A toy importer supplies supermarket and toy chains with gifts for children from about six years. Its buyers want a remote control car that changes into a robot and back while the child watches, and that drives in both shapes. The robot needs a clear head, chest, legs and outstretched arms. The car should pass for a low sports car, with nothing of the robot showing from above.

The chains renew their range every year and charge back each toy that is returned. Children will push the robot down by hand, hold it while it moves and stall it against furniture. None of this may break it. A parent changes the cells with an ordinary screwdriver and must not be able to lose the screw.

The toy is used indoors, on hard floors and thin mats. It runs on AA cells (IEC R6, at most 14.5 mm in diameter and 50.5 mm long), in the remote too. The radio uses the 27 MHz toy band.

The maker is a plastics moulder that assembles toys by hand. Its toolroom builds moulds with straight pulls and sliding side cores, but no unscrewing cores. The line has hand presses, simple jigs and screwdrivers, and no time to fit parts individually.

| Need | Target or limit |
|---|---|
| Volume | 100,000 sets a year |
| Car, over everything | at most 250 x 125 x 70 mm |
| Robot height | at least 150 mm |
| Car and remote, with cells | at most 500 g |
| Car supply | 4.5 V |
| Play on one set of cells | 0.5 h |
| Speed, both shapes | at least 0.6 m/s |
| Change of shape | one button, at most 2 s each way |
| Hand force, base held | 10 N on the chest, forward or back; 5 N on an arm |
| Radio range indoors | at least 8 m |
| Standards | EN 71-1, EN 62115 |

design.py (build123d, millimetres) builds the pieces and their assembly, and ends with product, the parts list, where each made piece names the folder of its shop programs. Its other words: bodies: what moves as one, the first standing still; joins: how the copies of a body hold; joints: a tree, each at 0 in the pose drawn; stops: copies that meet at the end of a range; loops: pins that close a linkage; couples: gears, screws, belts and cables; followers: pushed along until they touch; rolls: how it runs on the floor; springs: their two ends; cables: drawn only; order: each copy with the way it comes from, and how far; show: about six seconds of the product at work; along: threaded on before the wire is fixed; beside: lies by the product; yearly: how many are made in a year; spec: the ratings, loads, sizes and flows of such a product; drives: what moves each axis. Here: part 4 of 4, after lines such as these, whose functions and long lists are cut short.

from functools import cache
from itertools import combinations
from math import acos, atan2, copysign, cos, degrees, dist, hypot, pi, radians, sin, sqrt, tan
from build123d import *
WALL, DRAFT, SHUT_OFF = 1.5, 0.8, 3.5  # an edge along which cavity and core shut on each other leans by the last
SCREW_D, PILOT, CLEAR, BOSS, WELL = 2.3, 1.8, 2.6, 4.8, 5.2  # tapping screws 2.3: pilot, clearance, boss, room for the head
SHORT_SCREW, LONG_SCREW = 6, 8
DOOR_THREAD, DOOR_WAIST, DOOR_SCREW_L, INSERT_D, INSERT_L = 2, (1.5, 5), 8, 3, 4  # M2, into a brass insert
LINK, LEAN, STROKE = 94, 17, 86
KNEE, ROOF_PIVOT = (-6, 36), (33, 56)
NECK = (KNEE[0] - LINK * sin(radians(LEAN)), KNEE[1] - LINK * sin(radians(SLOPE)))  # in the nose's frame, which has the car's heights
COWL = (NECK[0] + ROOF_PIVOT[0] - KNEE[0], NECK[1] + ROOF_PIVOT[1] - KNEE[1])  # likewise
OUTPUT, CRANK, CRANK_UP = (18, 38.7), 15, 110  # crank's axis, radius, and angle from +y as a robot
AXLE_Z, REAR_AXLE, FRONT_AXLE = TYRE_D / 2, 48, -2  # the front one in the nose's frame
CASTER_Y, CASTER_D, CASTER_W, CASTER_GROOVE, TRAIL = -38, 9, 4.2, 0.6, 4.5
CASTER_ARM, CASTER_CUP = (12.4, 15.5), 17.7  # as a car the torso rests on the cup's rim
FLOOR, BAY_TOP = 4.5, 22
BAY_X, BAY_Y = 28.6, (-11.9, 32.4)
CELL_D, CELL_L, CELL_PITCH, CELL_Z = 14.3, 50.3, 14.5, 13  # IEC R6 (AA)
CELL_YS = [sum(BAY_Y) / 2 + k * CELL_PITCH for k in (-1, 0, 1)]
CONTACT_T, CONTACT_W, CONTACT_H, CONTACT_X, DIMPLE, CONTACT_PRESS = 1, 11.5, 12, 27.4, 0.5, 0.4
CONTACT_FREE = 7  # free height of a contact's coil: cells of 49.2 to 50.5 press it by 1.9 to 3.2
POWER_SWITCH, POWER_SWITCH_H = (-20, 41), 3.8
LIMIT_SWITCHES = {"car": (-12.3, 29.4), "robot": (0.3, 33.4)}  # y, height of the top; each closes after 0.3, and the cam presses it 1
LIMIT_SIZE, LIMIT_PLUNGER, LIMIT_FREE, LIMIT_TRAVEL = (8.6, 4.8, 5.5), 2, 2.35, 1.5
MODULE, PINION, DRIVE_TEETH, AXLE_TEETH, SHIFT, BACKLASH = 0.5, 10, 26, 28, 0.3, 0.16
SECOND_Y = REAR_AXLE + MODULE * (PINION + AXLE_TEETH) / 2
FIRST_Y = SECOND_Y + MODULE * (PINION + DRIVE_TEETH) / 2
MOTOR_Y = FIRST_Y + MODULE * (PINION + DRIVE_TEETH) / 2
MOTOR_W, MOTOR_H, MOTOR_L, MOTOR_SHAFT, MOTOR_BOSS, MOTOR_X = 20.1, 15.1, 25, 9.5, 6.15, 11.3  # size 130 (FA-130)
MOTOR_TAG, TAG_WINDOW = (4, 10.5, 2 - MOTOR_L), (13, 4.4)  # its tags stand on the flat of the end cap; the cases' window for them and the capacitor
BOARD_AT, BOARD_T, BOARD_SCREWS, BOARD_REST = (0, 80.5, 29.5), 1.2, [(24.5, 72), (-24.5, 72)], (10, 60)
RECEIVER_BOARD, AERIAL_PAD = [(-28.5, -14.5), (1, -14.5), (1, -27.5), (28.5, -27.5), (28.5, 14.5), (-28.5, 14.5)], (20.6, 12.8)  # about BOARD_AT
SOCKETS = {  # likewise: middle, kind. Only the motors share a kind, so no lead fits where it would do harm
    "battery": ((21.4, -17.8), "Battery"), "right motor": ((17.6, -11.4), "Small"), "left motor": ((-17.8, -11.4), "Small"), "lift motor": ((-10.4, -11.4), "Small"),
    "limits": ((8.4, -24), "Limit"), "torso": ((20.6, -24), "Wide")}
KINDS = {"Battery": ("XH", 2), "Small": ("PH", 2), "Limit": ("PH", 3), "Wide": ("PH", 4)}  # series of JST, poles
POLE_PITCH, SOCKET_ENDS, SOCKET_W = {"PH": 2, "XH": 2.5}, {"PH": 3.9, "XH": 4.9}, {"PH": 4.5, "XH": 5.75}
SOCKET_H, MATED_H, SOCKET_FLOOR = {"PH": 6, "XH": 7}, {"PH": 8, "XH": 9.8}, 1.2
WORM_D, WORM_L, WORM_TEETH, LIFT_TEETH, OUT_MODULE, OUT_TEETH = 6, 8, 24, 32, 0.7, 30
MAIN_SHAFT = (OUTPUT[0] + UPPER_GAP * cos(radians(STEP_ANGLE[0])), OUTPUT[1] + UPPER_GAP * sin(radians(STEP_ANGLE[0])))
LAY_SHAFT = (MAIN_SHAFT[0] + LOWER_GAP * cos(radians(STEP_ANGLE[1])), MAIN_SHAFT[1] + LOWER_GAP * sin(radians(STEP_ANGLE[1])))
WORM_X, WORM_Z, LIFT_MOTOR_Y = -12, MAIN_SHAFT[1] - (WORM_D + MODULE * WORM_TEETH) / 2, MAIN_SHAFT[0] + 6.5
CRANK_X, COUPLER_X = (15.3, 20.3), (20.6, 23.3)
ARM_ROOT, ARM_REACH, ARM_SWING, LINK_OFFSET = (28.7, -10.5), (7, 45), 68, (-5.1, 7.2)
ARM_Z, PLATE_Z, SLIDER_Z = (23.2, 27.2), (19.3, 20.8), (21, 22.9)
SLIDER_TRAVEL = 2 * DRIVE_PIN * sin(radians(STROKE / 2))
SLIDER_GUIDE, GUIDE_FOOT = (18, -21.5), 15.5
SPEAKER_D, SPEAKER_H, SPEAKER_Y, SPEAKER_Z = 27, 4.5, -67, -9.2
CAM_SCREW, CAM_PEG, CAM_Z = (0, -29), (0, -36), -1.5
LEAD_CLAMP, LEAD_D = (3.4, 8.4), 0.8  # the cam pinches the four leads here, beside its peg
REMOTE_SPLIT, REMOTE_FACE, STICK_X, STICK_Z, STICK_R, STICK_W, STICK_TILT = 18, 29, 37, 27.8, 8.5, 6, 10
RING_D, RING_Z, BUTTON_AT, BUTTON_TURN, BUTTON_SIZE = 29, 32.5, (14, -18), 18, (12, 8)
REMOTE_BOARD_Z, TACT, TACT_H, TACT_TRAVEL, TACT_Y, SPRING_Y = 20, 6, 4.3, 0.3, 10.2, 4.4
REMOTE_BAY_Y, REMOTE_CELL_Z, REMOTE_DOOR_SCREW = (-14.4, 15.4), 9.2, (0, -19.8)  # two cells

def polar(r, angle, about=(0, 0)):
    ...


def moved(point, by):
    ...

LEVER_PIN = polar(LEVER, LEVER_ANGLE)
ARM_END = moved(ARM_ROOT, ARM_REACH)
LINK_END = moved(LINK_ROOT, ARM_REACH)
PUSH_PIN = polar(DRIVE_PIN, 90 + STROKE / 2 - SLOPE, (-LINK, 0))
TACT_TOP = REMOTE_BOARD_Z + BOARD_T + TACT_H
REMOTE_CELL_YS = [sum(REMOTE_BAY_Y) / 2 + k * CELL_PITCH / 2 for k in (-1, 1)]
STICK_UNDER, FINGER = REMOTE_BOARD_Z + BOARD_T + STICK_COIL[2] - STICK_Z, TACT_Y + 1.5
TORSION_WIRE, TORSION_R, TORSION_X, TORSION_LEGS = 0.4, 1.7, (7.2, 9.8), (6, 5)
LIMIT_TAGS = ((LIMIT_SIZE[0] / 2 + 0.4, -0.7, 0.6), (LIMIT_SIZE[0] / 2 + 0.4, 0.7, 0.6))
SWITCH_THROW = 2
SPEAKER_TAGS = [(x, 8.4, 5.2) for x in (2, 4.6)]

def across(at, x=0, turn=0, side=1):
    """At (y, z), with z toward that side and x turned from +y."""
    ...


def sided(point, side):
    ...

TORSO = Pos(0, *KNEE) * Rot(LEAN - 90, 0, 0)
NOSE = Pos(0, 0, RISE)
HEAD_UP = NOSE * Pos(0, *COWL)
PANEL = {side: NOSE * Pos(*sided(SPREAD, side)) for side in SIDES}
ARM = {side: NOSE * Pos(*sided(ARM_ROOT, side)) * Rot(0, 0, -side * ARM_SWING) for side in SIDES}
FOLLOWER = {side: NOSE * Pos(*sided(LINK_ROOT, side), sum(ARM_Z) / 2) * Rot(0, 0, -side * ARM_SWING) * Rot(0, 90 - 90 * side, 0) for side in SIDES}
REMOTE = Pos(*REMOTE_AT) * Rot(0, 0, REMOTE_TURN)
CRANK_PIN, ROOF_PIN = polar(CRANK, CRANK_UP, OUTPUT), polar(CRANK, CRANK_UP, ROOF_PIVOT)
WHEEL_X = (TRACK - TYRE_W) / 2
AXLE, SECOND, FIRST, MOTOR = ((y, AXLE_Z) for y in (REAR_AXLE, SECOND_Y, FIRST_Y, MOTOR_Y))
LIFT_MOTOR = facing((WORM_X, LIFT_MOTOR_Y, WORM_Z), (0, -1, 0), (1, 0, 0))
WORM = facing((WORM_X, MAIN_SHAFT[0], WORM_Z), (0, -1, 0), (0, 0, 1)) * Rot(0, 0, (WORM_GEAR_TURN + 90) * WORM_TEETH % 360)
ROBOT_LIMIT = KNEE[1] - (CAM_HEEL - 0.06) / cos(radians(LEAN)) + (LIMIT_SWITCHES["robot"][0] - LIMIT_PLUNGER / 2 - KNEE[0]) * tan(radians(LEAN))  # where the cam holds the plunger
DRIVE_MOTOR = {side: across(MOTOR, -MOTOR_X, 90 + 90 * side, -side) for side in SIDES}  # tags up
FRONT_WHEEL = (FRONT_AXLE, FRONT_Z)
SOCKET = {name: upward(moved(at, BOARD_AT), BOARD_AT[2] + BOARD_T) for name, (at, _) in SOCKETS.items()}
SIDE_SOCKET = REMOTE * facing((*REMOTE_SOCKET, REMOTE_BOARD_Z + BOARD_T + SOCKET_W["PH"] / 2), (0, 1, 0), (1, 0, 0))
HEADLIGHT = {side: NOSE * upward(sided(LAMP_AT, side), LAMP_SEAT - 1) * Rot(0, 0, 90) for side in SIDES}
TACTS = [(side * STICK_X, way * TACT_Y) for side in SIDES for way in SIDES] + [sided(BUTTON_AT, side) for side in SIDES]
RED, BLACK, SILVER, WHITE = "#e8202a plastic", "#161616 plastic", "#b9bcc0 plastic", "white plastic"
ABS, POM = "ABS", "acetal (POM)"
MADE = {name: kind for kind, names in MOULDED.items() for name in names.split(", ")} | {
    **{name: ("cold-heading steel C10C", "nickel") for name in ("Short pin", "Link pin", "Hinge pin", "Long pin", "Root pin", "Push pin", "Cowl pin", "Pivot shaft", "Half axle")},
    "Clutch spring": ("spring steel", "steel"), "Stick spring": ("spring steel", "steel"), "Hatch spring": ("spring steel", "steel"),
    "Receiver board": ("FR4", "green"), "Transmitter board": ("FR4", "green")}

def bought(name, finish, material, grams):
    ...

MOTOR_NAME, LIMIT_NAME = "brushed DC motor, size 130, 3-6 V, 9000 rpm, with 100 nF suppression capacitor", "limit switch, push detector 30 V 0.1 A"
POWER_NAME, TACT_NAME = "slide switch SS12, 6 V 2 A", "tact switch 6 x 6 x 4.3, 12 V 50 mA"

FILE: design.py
PIECES = {name: {"folder": name.lower().replace(" ", "_"), "material": material, "finish": finish} for name, (material, finish) in MADE.items()} | {
    "Short screw": {"bought": f"TAPPING {SCREW_D}x{SHORT_SCREW}"}, "Long screw": {"bought": f"TAPPING {SCREW_D}x{LONG_SCREW}"}, "Washer": {"bought": "ISO7089 M2.5"},
    **{name: {"bought": f"ISO2338 2x{length}"} for name, length in (("First gear shaft", 22), ("Second gear shaft", 28), ("Main shaft", 36))},
    "Cell": {"bought": "CELL AA", "grams": 23}, "Lamp": {"bought": "LED 3", "finish": "clear"}, "Insert": {"bought": f"INSERT M{DOOR_THREAD}x{INSERT_L}"},
    "Door screw": bought(f"captive pan head screw M{DOOR_THREAD} x {DOOR_SCREW_L}, waisted shank", "nickel", "steel", 0.25)
    | {"threads": [{"male": True, "d": DOOR_THREAD, "pitch": 0.4, "from": [0, 0, -DOOR_WAIST[1]], "to": [0, 0, -DOOR_SCREW_L]}]},
    **{name: bought(f"JST PH {kind}, 2 A", WHITE, "PA6", grams) for name, kind, grams in (
        ("Small socket", "header B2B-PH-K", 0.15), ("Limit socket", "header B3B-PH-K", 0.2), ("Wide socket", "header B4B-PH-K", 0.25), ("Side socket", "header S2B-PH-K", 0.15),
        ("Small plug", "housing PHR-2 with crimp contacts", 0.15), ("Limit plug", "housing PHR-3 with crimp contacts", 0.2), ("Wide plug", "housing PHR-4 with crimp contacts", 0.25))},
    "Battery socket": bought("JST XH header B2B-XH-A, 3 A", WHITE, "PA6", 0.25), "Battery plug": bought("JST XH housing XHP-2 with crimp contacts, 3 A", WHITE, "PA6", 0.3),
    "Motor": bought(MOTOR_NAME, "zinc steel", "steel", 17), "Motor shaft": bought(MOTOR_NAME, "steel", "steel", 0.8),
    "Limit switch": bought(LIMIT_NAME, BLACK, "PA6", 0.4), "Limit switch plunger": bought(LIMIT_NAME, BLACK, POM, 0.05),
    "Power switch": bought(POWER_NAME, "zinc steel", "steel", 0.5), "Power switch knob": bought(POWER_NAME, BLACK, POM, 0.05),
    "Tact switch": bought(TACT_NAME, "zinc steel", "PA6", 0.25), "Tact switch plunger": bought(TACT_NAME, BLACK, POM, 0.04),
    "Bridge contact": bought(f"AA battery contact, double, with coil spring {CONTACT_FREE} high", "nickel", "spring steel", 1.2) | {"flexible": True},
    "Plus contact": bought("AA battery contact, plus, with solder tag", "nickel", "spring steel", 0.5),
    "Minus contact": bought(f"AA battery contact, minus, with coil spring {CONTACT_FREE} high and solder tag", "nickel", "spring steel", 0.7) | {"flexible": True},
    "Speaker": bought("speaker 27 mm, 32 ohm 0.25 W", "zinc steel", "steel", 4),
    "Antenna": bought("whip antenna 27 MHz, wire in a plastic sleeve, with solder tag", BLACK, "PP", 2)}


def copies(name, *numbers):
    return [f"{name}-{n}" for n in numbers]


def one(names):
    return [f"{name}-1" for name in names.split(", ")]


def point(place, x=0, y=0, z=0):
    return list((place * Pos(x, y, z)).position)


def way(place, x, y, z):
    return [b - a for a, b in zip(point(place), point(place, x, y, z))]


def hinge(name, on, moves, at, axis, limits=None, **more):
    return {"name": name, "type": "hinge", "on": on, "moves": moves, "at": list(at), "axis": axis, **({"range": limits} if limits else {}), **more}


def slide(name, on, moves, at, axis, limits, **more):
    return {**hinge(name, on, moves, at, axis, limits, **more), "type": "slide"}


def put(names, from_=None, travel=20, **more):
    return {"put": [names] if isinstance(names, str) else names, **({"from": list(from_), "travel": travel} if from_ else {}), **more}


def group(name, steps, *arrival, **more):
    return [{"group": name, "steps": steps}, put("@" + name, *arrival, **more)]


X, Y, Z, LEFT, AHEAD, BELOW = [1, 0, 0], [0, 1, 0], [0, 0, 1], [-1, 0, 0], [0, -1, 0], [0, 0, -1]
BACK, CHEST = way(TORSO, 0, 0, 1), way(TORSO, 0, 0, -1)
HANDS = [(1, 1, "right"), (2, -1, "left")]  # number of the copy, side, name
PICK_UP = 45
ROBOT_PRESSED = LIMIT_SWITCHES["robot"][1] + LIMIT_FREE - ROBOT_LIMIT

NOSE_PINS = copies("Short pin", 2, 3) + copies("Link pin", 2, 3) + copies("Root pin", 1, 2, 3, 4)
BOARD_SOCKETS, BOARD_PLUGS = (copies(f"Small {kind}", 1, 2, 3) + one(f"Battery {kind}, Limit {kind}, Wide {kind}") for kind in ("socket", "plug"))

BODIES = {
    "base": one("Chassis"),
    "crank": one("Crank, Output gear, Clutch spring, Spring seat, Link pin") + ["Long screw-17"],  # the gear slips on the ratchet only in overload
    "coupler": one("Coupler"), "step gear": one("Step gear"), "lay gear": one("Lay gear"), "worm gear": one("Worm gear"), "lift rotor": ["Motor shaft-3", "Worm-1"],
    "torso": one("Torso, Shield, Right thigh plate, Left thigh plate, Switch cam, Speaker, Push pin") + copies("Washer", 2, 3) + copies("Short screw", 8, 9, 10),
    "roof": ["Roof-1", "Hinge pin-5"],
    "nose": one("Nose frame, Hood, Splitter, Cowl pin, Hatch spring") + copies("Lamp", 1, 2) + NOSE_PINS + ["Short screw-13"] + copies("Long screw", 10, 11),
    "slider": one("Slider"), "head": one("Face, Skull") + copies("Short screw", 11, 12), "hatch": one("Hatch"),
    "caster": ["Caster fork-1", "Washer-1", "Short screw-1", "Short pin-1"], "caster wheel": one("Caster wheel"),
    "remote": one("Remote bottom, Remote top, Remote door, Transmitter board, Antenna, Side socket") + copies("Tact switch", *range(1, 7)) + copies("Stick spring", 1, 2, 3, 4) + copies("Stick ring", 1, 2)
    + copies("Cell", 4, 5) + ["Bridge contact-3", "Plus contact-2", "Minus contact-2", "Small plug-4", "Door screw-2", "Insert-2"] + copies("Short screw", 18, 19) + copies("Long screw", *range(12, 17)),
    "power knob": one("Power switch knob"), "car limit": ["Limit switch plunger-1"], "robot limit": ["Limit switch plunger-2"]}
JOINTS = [
    hinge("lift", "base", "crank", (0, *OUTPUT), X, [0, STROKE], after={"remote": PICK_UP}),
    slide("remote", "base", "remote", point(REMOTE), [-0.96, 0, 0.28], [0, PICK_UP], loose=True),
    hinge("coupler", "crank", "coupler", (COUPLER_X[0], *CRANK_PIN), X, [-STROKE, 0]),
    hinge("roof", "base", "roof", (0, *ROOF_PIVOT), X, [0, STROKE]), hinge("knee", "base", "torso", (0, *KNEE), X, [0, STROKE]),
    hinge("neck", "torso", "nose", point(NOSE, 0, *NECK), X, [-STROKE, 0]),
    slide("slider", "nose", "slider", point(NOSE, 0, SLIDER_GUIDE[1], SLIDER_Z[0]), Y, [-SLIDER_TRAVEL, 0]),
    hinge("head", "nose", "head", point(HEAD_UP), X, [0, STROKE]), hinge("hatch", "nose", "hatch", point(HEAD_UP), X, [0, STROKE]),
    hinge("step gear", "base", "step gear", (8, *MAIN_SHAFT), X), hinge("lay gear", "base", "lay gear", (3, *LAY_SHAFT), X),
    hinge("worm gear", "base", "worm gear", (WORM_X, *MAIN_SHAFT), X), hinge("lift rotor", "base", "lift rotor", point(WORM), AHEAD),
    hinge("caster swivel", "base", "caster", (0, CASTER_Y, CASTER_ARM[0]), Z), hinge("caster wheel", "caster", "caster wheel", (0, CASTER_Y + TRAIL, CASTER_D / 2), X),
    slide("power switch", "base", "power knob", (*POWER_SWITCH, FLOOR + WALL), Y, [-SWITCH_THROW, 0]),
    slide("car limit", "base", "car limit", (0, *LIMIT_SWITCHES["car"]), Z, [-LIMIT_TRAVEL, 0]),
    slide("robot limit", "base", "robot limit", (0, *LIMIT_SWITCHES["robot"]), Z, [ROBOT_PRESSED - LIMIT_TRAVEL, ROBOT_PRESSED])]
LOOPS = [
    {"between": ["coupler", "roof"], "at": [COUPLER_X[0], *ROOF_PIN], "axis": X}, {"between": ["roof", "nose"], "at": point(HEAD_UP), "axis": X},
    {"between": ["slider", "torso"], "at": point(TORSO, 0, *PUSH_PIN), "axis": X, "type": "slot", "along": Z}]
COUPLES = [
    {"follows": "step gear", "drive": "lift", "ratio": -OUT_TEETH / PINION, "between": one("Step gear, Output gear")},
    {"follows": "lay gear", "drive": "step gear", "ratio": -LIFT_TEETH / PINION, "between": one("Lay gear, Step gear")},
    {"follows": "worm gear", "drive": "lay gear", "ratio": -LIFT_TEETH / PINION, "between": one("Worm gear, Lay gear")},
    {"follows": "lift rotor", "drive": "worm gear", "ratio": WORM_TEETH, "between": one("Worm, Worm gear")}]
FOLLOWERS = [
    {"joint": "head", "between": one("Skull, Roof"), "toward": 1}, {"joint": "hatch", "between": one("Hatch, Skull"), "toward": 1},
    {"joint": "car limit", "between": ["Limit switch plunger-1", "Switch cam-1"], "toward": 1}, {"joint": "robot limit", "between": ["Limit switch plunger-2", "Switch cam-1"], "toward": 1}]
PRESSED = [("Worm-1", "Motor shaft-3"), ("Long pin-1", "Right lift case-1"), ("Short pin-1", "Caster fork-1"), ("Link pin-1", "Crank-1"), ("Hinge pin-5", "Roof-1"), ("Push pin-1", "Torso-1"),
           ("Insert-1", "Chassis-1"), ("Insert-2", "Remote bottom-1"), ("Small plug-4", "Side socket-1"), *zip(BOARD_PLUGS, BOARD_SOCKETS),
           *((shaft, "Chassis-1") for shaft in copies("Pivot shaft", 1, 2)), *((pin_, "Nose frame-1") for pin_ in NOSE_PINS + ["Cowl pin-1"]),
           *((contact, "Chassis-1") for contact in ("Bridge contact-1", "Bridge contact-2", "Plus contact-1", "Minus contact-1")),  # each has a lance that bites in its slot
           *((contact, "Remote bottom-1") for contact in ("Bridge contact-3", "Plus contact-2", "Minus contact-2"))]
GRIPPED = []
GLUED = [(trim, "Torso-1") for trim in one("Shield, Right thigh plate, Left thigh plate")] + [(switch, "Chassis-1") for switch in copies("Limit switch", 1, 2)]
SPRINGS = [{"copy": "Hatch spring-1", "from": ["nose", point(NOSE * across(COWL), -TORSION_R, -TORSION_LEGS[1], TORSION_X[1])],
            "to": ["hatch", point(NOSE * across(COWL), *polar(TORSION_LEGS[0], 90 - STROKE, polar(TORSION_R, 180 - STROKE)), TORSION_X[0])]}]
STOPS = [{"joint": "lift", "at": end, "between": one("Crank, Right lift case")} for end in (0, STROKE)]
STOPS += [{"joint": "power switch", "at": end, "between": one("Power switch knob, Power switch")} for end in (-SWITCH_THROW, 0)]
DRIVES = [{"joint": "lift", "by": ["Motor-3", "Motor shaft-3"], "rated": 0.22, "peak": 0.35, "speed": 70, "brake": True}]  # the clutch sets the peak; no brake is fitted, the worm locks itself

for n, side, hand in HANDS:
    name, outward, swing = hand.capitalize(), [side, 0, 0], [0, 0, side]
    BODIES |= {
        f"{hand} wheel": [f"{piece}-{n}" for piece in ("Half axle", "Axle gear", "Rear hub", "Tyre")], f"{hand} second gear": [f"Drive gear-{n + 2}"], f"{hand} first gear": [f"Drive gear-{n}"],
        f"{hand} rotor": [f"Motor shaft-{n}", f"Motor pinion-{n}"], f"{hand} arm": [f"{name} arm-1"], f"{hand} link": [f"Follower link-{n}"],
        f"{hand} door": [f"{name} panel-1", f"{name} bracket-1", f"Mirror-{n}", f"Long pin-{n + 1}", *copies("Hinge pin", n, n + 2), *copies("Short screw", 12 + 2 * n, 13 + 2 * n)],
        f"{hand} front wheel": [f"Front hub-{n}", f"Tyre-{n + 2}"], f"{hand} stick": [f"Stick-{n}"], f"{hand} button": [f"Button-{n}", f"Tact switch plunger-{n + 4}"],
        f"{hand} ahead key": [f"Tact switch plunger-{2 * n - 1}"], f"{hand} back key": [f"Tact switch plunger-{2 * n}"]}
    JOINTS += [
        hinge(f"{hand} wheel", "base", f"{hand} wheel", (side * WHEEL_X, *AXLE), X), hinge(f"{hand} second gear", "base", f"{hand} second gear", (side * 8, *SECOND), X),
        hinge(f"{hand} first gear", "base", f"{hand} first gear", (side * 5, *FIRST), X), hinge(f"{hand} rotor", "base", f"{hand} rotor", (side * MOTOR_X, *MOTOR), X),
        hinge(f"{hand} arm", "nose", f"{hand} arm", point(ARM[side], 0, 0, ARM_Z[0]), swing, [0, ARM_SWING]),
        hinge(f"{hand} link", "nose", f"{hand} link", point(FOLLOWER[side]), swing, [0, ARM_SWING]),
        hinge(f"{hand} door", f"{hand} arm", f"{hand} door", point(PANEL[side], *sided(ARM_END, side), ARM_Z[0]), swing, [-ARM_SWING, 0]),
        hinge(f"{hand} front wheel", f"{hand} door", f"{hand} front wheel", point(PANEL[side], side * WHEEL_X, *FRONT_WHEEL), X),
        hinge(f"{hand} stick", "remote", f"{hand} stick", point(REMOTE, side * STICK_X, 0, STICK_Z), way(REMOTE, 1, 0, 0), [-STICK_TILT, STICK_TILT]),
        slide(f"{hand} button", "remote", f"{hand} button", point(REMOTE, *sided(BUTTON_AT, side), TACT_TOP), Z, [-TACT_TRAVEL, 0])]
    LOOPS += [{"between": [f"{hand} link", f"{hand} door"], "at": point(PANEL[side], *sided(LINK_END, side), ARM_Z[0]), "axis": Z},
              {"between": ["slider", f"{hand} arm"], "at": point(ARM[side], *sided(LEVER_PIN, side), SLIDER_Z[1] - 0.5), "axis": Z, "type": "slot", "along": X}]
    COUPLES += [{"follows": f"{hand} second gear", "drive": f"{hand} wheel", "ratio": -AXLE_TEETH / PINION, "between": [f"Drive gear-{n + 2}", f"Axle gear-{n}"]},
                {"follows": f"{hand} first gear", "drive": f"{hand} second gear", "ratio": -DRIVE_TEETH / PINION, "between": [f"Drive gear-{n}", f"Drive gear-{n + 2}"]},
                {"follows": f"{hand} rotor", "drive": f"{hand} first gear", "ratio": -DRIVE_TEETH / PINION, "between": [f"Motor pinion-{n}", f"Drive gear-{n}"]}]
    DRIVES.append({"joint": f"{hand} wheel", "by": [f"Motor-{n}", f"Motor shaft-{n}"], "rated": 0.015, "peak": 0.05, "speed": 2800})
    PRESSED += [(f"Motor pinion-{n}", f"Motor shaft-{n}"), (f"Axle gear-{n}", f"Half axle-{n}"), (f"Rear hub-{n}", f"Half axle-{n}"), (f"Long pin-{n + 1}", f"{name} panel-1"),
                *((pin_, f"{name} bracket-1") for pin_ in copies("Hinge pin", n, n + 2))]
    GRIPPED += [(f"Tyre-{n}", f"Rear hub-{n}"), (f"Tyre-{n + 2}", f"Front hub-{n}")]
    GLUED += [(f"Mirror-{n}", f"{name} panel-1"), (f"Lamp-{n}", "Hood-1"), (f"Stick ring-{n}", "Remote top-1")]
    for k, key, end in ((2 * n - 1, "ahead", 1), (2 * n, "back", -1)):
        JOINTS.append(slide(f"{hand} {key} key", "remote", f"{hand} {key} key", point(REMOTE, *TACTS[k - 1], TACT_TOP), Z, [-TACT_TRAVEL, 0]))
        FOLLOWERS.append({"joint": f"{hand} {key} key", "between": [f"Tact switch plunger-{k}", f"Stick-{n}"], "toward": 1})
        STOPS.append({"joint": f"{hand} stick", "at": -end * STICK_TILT, "between": [f"Stick-{n}", f"Tact switch plunger-{k}"]})
        SPRINGS.append({"copy": f"Stick spring-{k}", "from": ["remote", point(REMOTE, side * STICK_X, end * SPRING_Y, REMOTE_BOARD_Z + BOARD_T)],
                        "to": [f"{hand} stick", point(REMOTE, side * STICK_X, end * SPRING_Y, STICK_Z + STICK_UNDER)]})


def door_steps(n, side, hand):
    name, outward, inward = hand.capitalize(), [side, 0, 0], [-side, 0, 0]
    return [*group(f"{hand} door", [put(f"{name} panel-1"), put(f"{name} bracket-1", inward), put(copies("Short screw", 12 + 2 * n, 13 + 2 * n), inward), put(f"Mirror-{n}", outward),
                                    *group(f"{hand} front wheel", [put(f"Front hub-{n}"), put(f"Tyre-{n + 2}", inward)], outward), put(f"Long pin-{n + 1}", outward)], outward, 40),
            put(copies("Hinge pin", n, n + 2), BELOW, 14)]


def swung_in(name, n, place, y, z):
    """A cell door with its screw: the tabs go in first, then it swings shut and the screw is driven."""
    return [put(name, turn={"at": point(place, 0, y + 1.2, z), "axis": way(place, 1, 0, 0), "angle": 12}, path=[way(place, 0, -2.2, -0.47), way(place, 0, 0, -15)]), put(f"Door screw-{n}", BELOW)]


def rolled_in(y):
    """A gear is set against the pinion at y, and rolls down it into its bearings."""
    return {"turn": {"at": [0, y - MODULE * PINION / 2, AXLE_Z], "axis": LEFT, "angle": 14}, "path": [[0, -1, 0.4], [0, 0, 60]]}


ORDER = [
    put("Chassis-1"), put("Insert-1", BELOW), put(["Bridge contact-1", "Bridge contact-2", "Plus contact-1", "Minus contact-1"], BELOW, 25),
    put(one("Power switch, Power switch knob"), Z), *(put([f"Limit switch-{n}", f"Limit switch plunger-{n}"], Z) for n in (1, 2)),
    *group("caster", [put("Caster fork-1"), put("Caster wheel-1", BELOW), put("Short pin-1", X)], BELOW), put("Washer-1", Z), put("Short screw-1", Z),
    put("Lower drive case-1", Z, 60),
    *(step for n, side, hand in HANDS for step in group(f"{hand} motor", [put([f"Motor-{n}", f"Motor shaft-{n}"]), put(f"Motor pinion-{n}", [-side, 0, 0])], Z, 60)),
    *group("first gears", [put("First gear shaft-1"), put("Drive gear-1", X), put("Drive gear-2", LEFT)], **rolled_in(MOTOR_Y)),
    *group("second gears", [put("Second gear shaft-1"), put("Drive gear-3", X), put("Drive gear-4", LEFT)], **rolled_in(FIRST_Y)),
    *(step for n, side, hand in HANDS for step in group(f"{hand} axle", [put(f"Half axle-{n}"), put(f"Axle gear-{n}", [-side, 0, 0])], **rolled_in(SECOND_Y))),
    put("Upper drive case-1", Z, 60), put(copies("Long screw", 1, 2, 3), Z),
    *group("receiver", [put("Receiver board-1"), put(BOARD_SOCKETS, Z)], Z), put(copies("Short screw", 2, 3), Z),
    *group("lift gearbox", [
        put("Right lift case-1"), put("Crank-1", X, 50), put("Output gear-1", LEFT, 45), put("Clutch spring-1", LEFT, 30),
        put("Spring seat-1", LEFT), put("Long screw-17", LEFT), put("Main shaft-1", LEFT, 30), put("Step gear-1", LEFT, 40), put("Lay gear-1", LEFT, 35), put("Long pin-1", LEFT, 35), put("Worm gear-1", LEFT, 30),
        *group("lift motor half", [put("Left lift case-1"), *group("lift motor", [put(["Motor-3", "Motor shaft-3"]), put("Worm-1", AHEAD)], X, 30)], LEFT, 30),
        put(copies("Short screw", 4, 5), LEFT), put("Coupler-1", X), put("Link pin-1", X)], Z, 70),
    put(copies("Short screw", 6, 7), Z),
    *group("torso", [put("Torso-1"), put(one("Shield, Right thigh plate, Left thigh plate"), CHEST), put(one("Speaker, Switch cam"), BACK), put(copies("Washer", 2, 3), BACK),
                     put(copies("Short screw", 8, 9, 10), BACK), put("Push pin-1", X, 30)], way(TORSO, 0, -1, 0), 40), put("Pivot shaft-1", X, 60),
    *group("nose frame", [put("Nose frame-1"), put("Slider-1", Z), put(copies("Link pin", 2, 3) + copies("Root pin", 1, 2, 3, 4), Z, 25), put(one("Right arm, Left arm") + copies("Follower link", 1, 2), Z)],
           None, path=[[0, 0, 7], [0, -4, 5], [0, -50, 0]]),
    put("Short pin-2", X), put("Short pin-3", LEFT),
    put("Hatch spring-1", Y), put("Roof-1", Y, 60), put("Pivot shaft-2", X, 60), put("Hinge pin-5", X, 25),
    put("Hatch-1", Z, 30), *group("head", [put("Skull-1"), put("Face-1", AHEAD), put(copies("Short screw", 11, 12), AHEAD)], None, path=[[0, -20, 2], [0, 0, 40]]), put("Cowl pin-1", X, 45),
    *group("hood", [put("Hood-1"), put(copies("Lamp", 1, 2), BELOW)], Z, 60), put("Splitter-1", None, path=[[0, 0, -16], [0, -50, 0]]), put(["Short screw-13", *copies("Long screw", 10, 11)], BELOW),
    *(step for hand in HANDS for step in door_steps(*hand)),
    put(BOARD_PLUGS, Z), *group("rear body", [put("Rear body-1"), put("Wing-1", Z), put(copies("Long screw", 8, 9), BELOW)], None, path=[[0, 0, 30], [0, 90, 20]]), put(copies("Long screw", 4, 5, 6, 7), BELOW, 30),
    *(step for n, side, hand in HANDS for step in group(f"{hand} rear wheel", [put(f"Rear hub-{n}"), put(f"Tyre-{n}", [-side, 0, 0])], [side, 0, 0])),
    *(put(cell_, BELOW) for cell_ in copies("Cell", 1, 2, 3)), *swung_in("Battery door-1", 1, Pos(), BAY_Y[1], FLOOR),
    *group("remote", [  # built face down: buttons, sticks and springs lie in the top shell, and the bottom one comes on with the board
        put("Remote top-1"), put(copies("Stick ring", 1, 2), Z), put(copies("Stick", 1, 2) + copies("Button", 1, 2), BELOW, 35), put(copies("Stick spring", 1, 2, 3, 4), BELOW),
        *group("remote base", [
            put("Remote bottom-1"), put(["Insert-2", "Bridge contact-3", "Plus contact-2", "Minus contact-2"], BELOW, 25),
            *group("transmitter", [put("Transmitter board-1"), *(put([f"Tact switch-{k}", f"Tact switch plunger-{k}"], Z) for k in range(1, 7)), put("Side socket-1", Z), put("Antenna-1", BELOW),
                                   put("Small plug-4", way(REMOTE, 0, 1, 0))], Z), put(copies("Short screw", 18, 19), Z)], BELOW, 40),
        put(copies("Long screw", *range(12, 17)), BELOW, 25), put("Cell-4", BELOW), put("Cell-5", BELOW), *swung_in("Remote door-1", 2, REMOTE, REMOTE_BAY_Y[1], WALL / 2)], LEFT, 40)]


def poles(place, series, count):
    """Where the leads leave a plug."""
    return [point(place, POLE_PITCH[series] * (k - (count - 1) / 2), 0, MATED_H[series]) for k in range(count)]


POLES = {name: poles(SOCKET[name], *KINDS[kind]) for name, (_, kind) in SOCKETS.items()}
SIGNALS = {"car limit": POLES["limits"][:1], "robot limit": POLES["limits"][1:], "lamps": POLES["torso"][:2], "speaker": POLES["torso"][2:]}


def lead(d, colour, *through):
    return {"d": d, "finish": f"{colour} plastic", "through": [[body, list(at), list(heading)] for body, at, heading in through]}


def onto(at, heading=Y, r=3.6):
    """The last bend of a lead, down into its plug."""
    return [("base", (at[0] - r * heading[0], at[1] - r * heading[1], at[2] + r), heading), ("base", at, BELOW)]


def harness(name, k):
    """The way of a signal lead: along the top of the cell bay, under the lift case and up to its plug."""
    x, z, end = 0.9 * ("lamps", "speaker", "car limit", "robot limit").index(name), 0.9 * k, SIGNALS[name][k]
    return [("base", (13 + x, 13, 22.8 + z), Y), ("base", (13.4 + x, 30, 22.8 + z), Y), ("base", (16.4 + x, 38, 23.6 + z), (0.4, 1, 0.25)), ("base", (18.4 + x, 48.6 - z, 34), (0, 0.2, 1)),
            *onto(end, (-0.94, 0.34, 0) if "limit" in name else Y, 3.6 + z)]


def limit_tag(name, k):
    (y, top), (x, dy, z) = LIMIT_SWITCHES[name], LIMIT_TAGS[k]
    return (x + 0.8, y + dy, top - LIMIT_SIZE[2] + z)


def over_knee(lane):
    """Under the cam's clamp, down the torso's back and round the knee's shaft."""
    x = 0.9 * lane
    return [*(("torso", point(TORSO, x0 + x, y, z), way(TORSO, 0, 1, 0)) for x0, y, z in ((4.4, CAM_PEG[1], CAM_Z - LEAD_D / 2), (4.5, -29.5, -0.7), (4.6, -22, -0.4), (6.2, -1.5, 3.2))),
            ("base", (6.4 + x, -1.2, 29), (0.1, 0.25, -1)), ("base", (9 + x, 5, 23.4), (0.6, 1, 0))]


def from_lamp(side, k):
    """From a headlamp's leg, inward behind the grille."""
    leg = point(HEADLIGHT[side], 2.5 * k - 1.25, 0, -4)
    return [("nose", leg, BELOW), ("nose", point(NOSE, side * 32.4, -34.2 + 0.9 * k, 12.4), (-side, -0.1, 0)), ("nose", point(NOSE, side * 17, -40.6 + 0.9 * k, 11), (-side, -0.3, 0))]


# Supply. Car: 4.5 V from three AA cells, 1.5 A at most, through the slide switch, a plug that fits nowhere else and a resettable fuse on the receiver board; it feeds
#   three transistor bridges (1.5 A each): right and left wheel motor, lift motor, each on a plugged pair of 1 mm leads with the motor's own capacitor;
#   each wheel's bridge has a resettable fuse of its own (holds 0.35 A, trips at 0.7 A), which the motor's stall current of 0.8 to 1 A opens;
#   the controller's inputs: car and robot limit switch, with a common return, on a three-pole plug with 0.8 mm leads; the 27 MHz receiver stage with its wire aerial;
#   a transistor for the speaker and one for the two headlamps, on one plug with 0.8 mm leads across knee and neck.
#   A diode across the rail trips the fuse if the cells are reversed. A limit switch closes 3 to 8 degrees before its end; the controller
#   then lands the lift on its stop at half voltage for 0.3 s, and cuts all motors when the signal is lost or a stroke takes over 4 s.
# Remote: 3 V from two AA cells, 35 mA, through a plug and a resettable fuse to the transmitter board, which carries the six keys and the antenna.
#   The encoder biases the oscillator only while a key is down, and sleeps otherwise, so the remote needs no switch.
TAG_X, TAG_Z = CONTACT_X + CONTACT_T / 2, 9.8
CABLES = [
    lead(1, "red", ("base", (-TAG_X - 0.3, CELL_YS[2], CELL_Z + TAG_Z), (-0.2, 1, 0.1)), ("base", (-28.7, 36, 23), Y), ("base", (-24.5, 40.4, 19), (1, 0, -0.8)),
         ("base", (POWER_SWITCH[0], POWER_SWITCH[1] - 2.5, FLOOR + WALL + 5.4), BELOW)),
    lead(1, "red", ("base", (*POWER_SWITCH, FLOOR + WALL + 5.4), Z), ("base", (-18, 39, 18), (0.8, -0.8, 0.5)), ("base", (-11, 36.3, 19), X), ("base", (14, 36.3, 19), X),
         ("base", (22.4, 43.6, 23), (0.3, 0.8, 0.8)), ("base", (23.4, 49, 37), (0, 0.3, 1)), ("base", (21.2, 54, 44), (-0.3, 1, 0.3)), *onto(POLES["battery"][0], r=4.2)),
    lead(1, "black", ("base", (TAG_X + 0.3, CELL_YS[0], CELL_Z + TAG_Z), (0.2, 1, 0)), ("base", (28.7, 10, 22.7), Y), ("base", (28.7, 37, 22.7), Y), ("base", (25.4, 48, 34), (-0.15, 0.3, 1)),
         ("base", (23.2, 54, 44), (-0.2, 1, 0.35)), *onto(POLES["battery"][1], r=4.2)),
    # the aerial, 220 long, is soldered to the board and taped under the engine cover, away from the ground pour; its end is free
    lead(0.8, "white", ("base", (*moved(AERIAL_PAD, BOARD_AT), BOARD_AT[2] + BOARD_T), Z), ("base", (15, 93.3, 37.4), LEFT), ("base", (-17, 93.3, 37.4), LEFT), ("base", (-22.4, 87, 39.4), (0, -1, 0.3)),
         ("base", (-22.4, 60, 47.6), (0, -1, 0.25)), ("base", (-16, 53, 50.8), X), ("base", (16, 53, 50.8), X), ("base", (22.4, 60, 47.6), (0, 1, -0.25)), ("base", (22.4, 70, 44.8), (0, 1, -0.3)),
         ("base", (17, 75.4, 44), LEFT), ("base", (-14, 75.4, 44.4), LEFT))]
for name, k in (("car", 0), ("robot", 0), ("robot", 1)):
    y, top = LIMIT_SWITCHES[name]
    CABLES += [lead(0.8, "black", ("base", limit_tag(name, k), (1, 0.3, 0)), ("base", (9.3 - k + 3 * (name == "robot"), y + 4.6, top - 5.8), (0.5, 1, -0.3)), *harness(f"{name} limit", k))]
CABLES += [lead(0.8, "black", ("base", limit_tag("car", 1), (1, 0.2, 0)), ("base", (10.2, KNEE[0], 26), (0, 1, 0.4)), ("base", limit_tag("robot", 0), (-1, 0.2, 0)))]  # their common return
for k, colour in enumerate(("red", "black")):
    x, y, z = MOTOR_TAG
    tag, end = point(LIFT_MOTOR, x * (2 * k - 1), y, z), POLES["lift motor"][k]
    CABLES += [lead(1, colour, ("base", tag, (0, 1, 0.3)), ("base", (tag[0] * 0.4 + end[0] * 0.6, end[1] - 3, tag[2] - 0.6), (0.2 - 0.4 * k, 1, -0.7)), ("base", end, BELOW))]
    for n, side, hand in HANDS:
        tag, end = point(DRIVE_MOTOR[side], side * x * (1 - 2 * k), y, z), POLES[f"{hand} motor"][k]
        CABLES += [lead(1, colour, ("base", tag, Z), ("base", (side * 29.6, (tag[1] + end[1]) / 2, 34.6), (-side, -0.3, 1)), *onto(end, (-side, 0, 0), 3.4))]
    x, y, z = SPEAKER_TAGS[k]
    CABLES += [lead(0.8, "black", ("torso", point(TORSO, x, SPEAKER_Y + y + 0.7, SPEAKER_Z + z), way(TORSO, 0.2, 1, 0.2)), *over_knee(k), *harness("speaker", k))]
    # the headlamps are in parallel; their pair crosses the neck on its axis
    CABLES += [lead(0.8, colour, *from_lamp(1, k), ("nose", point(NOSE, 0, -42.6 + 0.9 * k, 10.6), LEFT), *((body, at, [-v for v in heading]) for body, at, heading in from_lamp(-1, k)[::-1])),
               lead(0.8, colour, *from_lamp(1, k)[:2], ("nose", point(NOSE, 13 + 0.9 * k, -41.6 + 0.9 * k, 14), (-1, 0, 0.2)), ("nose", point(NOSE, 7 + 0.9 * k, NECK[0] - 2, NECK[1] + 0.2), (0, 1, -0.3)),
                    *(("torso", point(TORSO, x + 0.9 * k, y, -3.6), way(TORSO, 0, 1, 0)) for x, y in ((7.4, -85), (9.6, SPEAKER_Y), (7, -48))), *over_knee(2 + k), *harness("lamps", k))]
    tag, end = (0.2 - TAG_X, REMOTE_CELL_YS[k], REMOTE_CELL_Z + TAG_Z), poles(SIDE_SOCKET, *KINDS["Small"])[1 - k]
    CABLES += [lead(0.8, colour, ("remote", point(REMOTE, *tag), way(REMOTE, 0.3 - 0.3 * k, 1, 0)), ("remote", point(REMOTE, -25.6 - 2 * k, 15.4, tag[2]), way(REMOTE, 0, 1, 0)),
                    ("remote", point(REMOTE, -22.4 - 2 * k, 19.2, 21.2), way(REMOTE, 1, 0, 0.7)), ("remote", end, way(REMOTE, 0, -1, 0)))]

product = {
    "name": "Radio-controlled toy car that transforms into a robot, with remote",
    "yearly": 100000,
    "pieces": PIECES,
    "bodies": BODIES,
    "joins": [[*pair, kind] for kind, pairs in (("press", PRESSED), ("clamp", GRIPPED), ("glue", GLUED)) for pair in pairs]
    + [[part, "Transmitter board-1", "solder"] for part in copies("Tact switch", *range(1, 7)) + one("Side socket, Antenna")] + [[socket, "Receiver board-1", "solder"] for socket in BOARD_SOCKETS],
    "joints": JOINTS, "loops": LOOPS, "couples": COUPLES, "followers": FOLLOWERS, "springs": SPRINGS, "stops": STOPS, "drives": DRIVES, "cables": CABLES,
    "rolls": {"along": AHEAD, "wheels": [["right wheel", "Tyre-1"], ["left wheel", "Tyre-2"], ["caster wheel", "Caster wheel-1"]]},
    "beside": ["Remote bottom-1"],
    "order": ORDER,
    "show": [{"move": {"remote": PICK_UP}, "seconds": 0.5}, {"move": {"left button": -TACT_TRAVEL}, "light": True, "seconds": 0.2}, {"move": {"lift": STROKE, "left button": 0}, "seconds": 1.4},
             {"move": {"left stick": -STICK_TILT}, "seconds": 0.2}, {"move": {"roll": 140}, "seconds": 1}, {"move": {"left stick": 0, "lift": 0}, "seconds": 1.4},
             {"move": {"left stick": STICK_TILT}, "seconds": 0.2}, {"move": {"roll": 0}, "seconds": 1}, {"move": {"left stick": 0, "remote": 0}, "seconds": 0.5}],
    "spec": {"grams": 450, "volts": 4.5, "run_hours": 0.5, "use": "toy"}}  # the mass is an estimate: 345 for the car, 105 for the remote with its cells
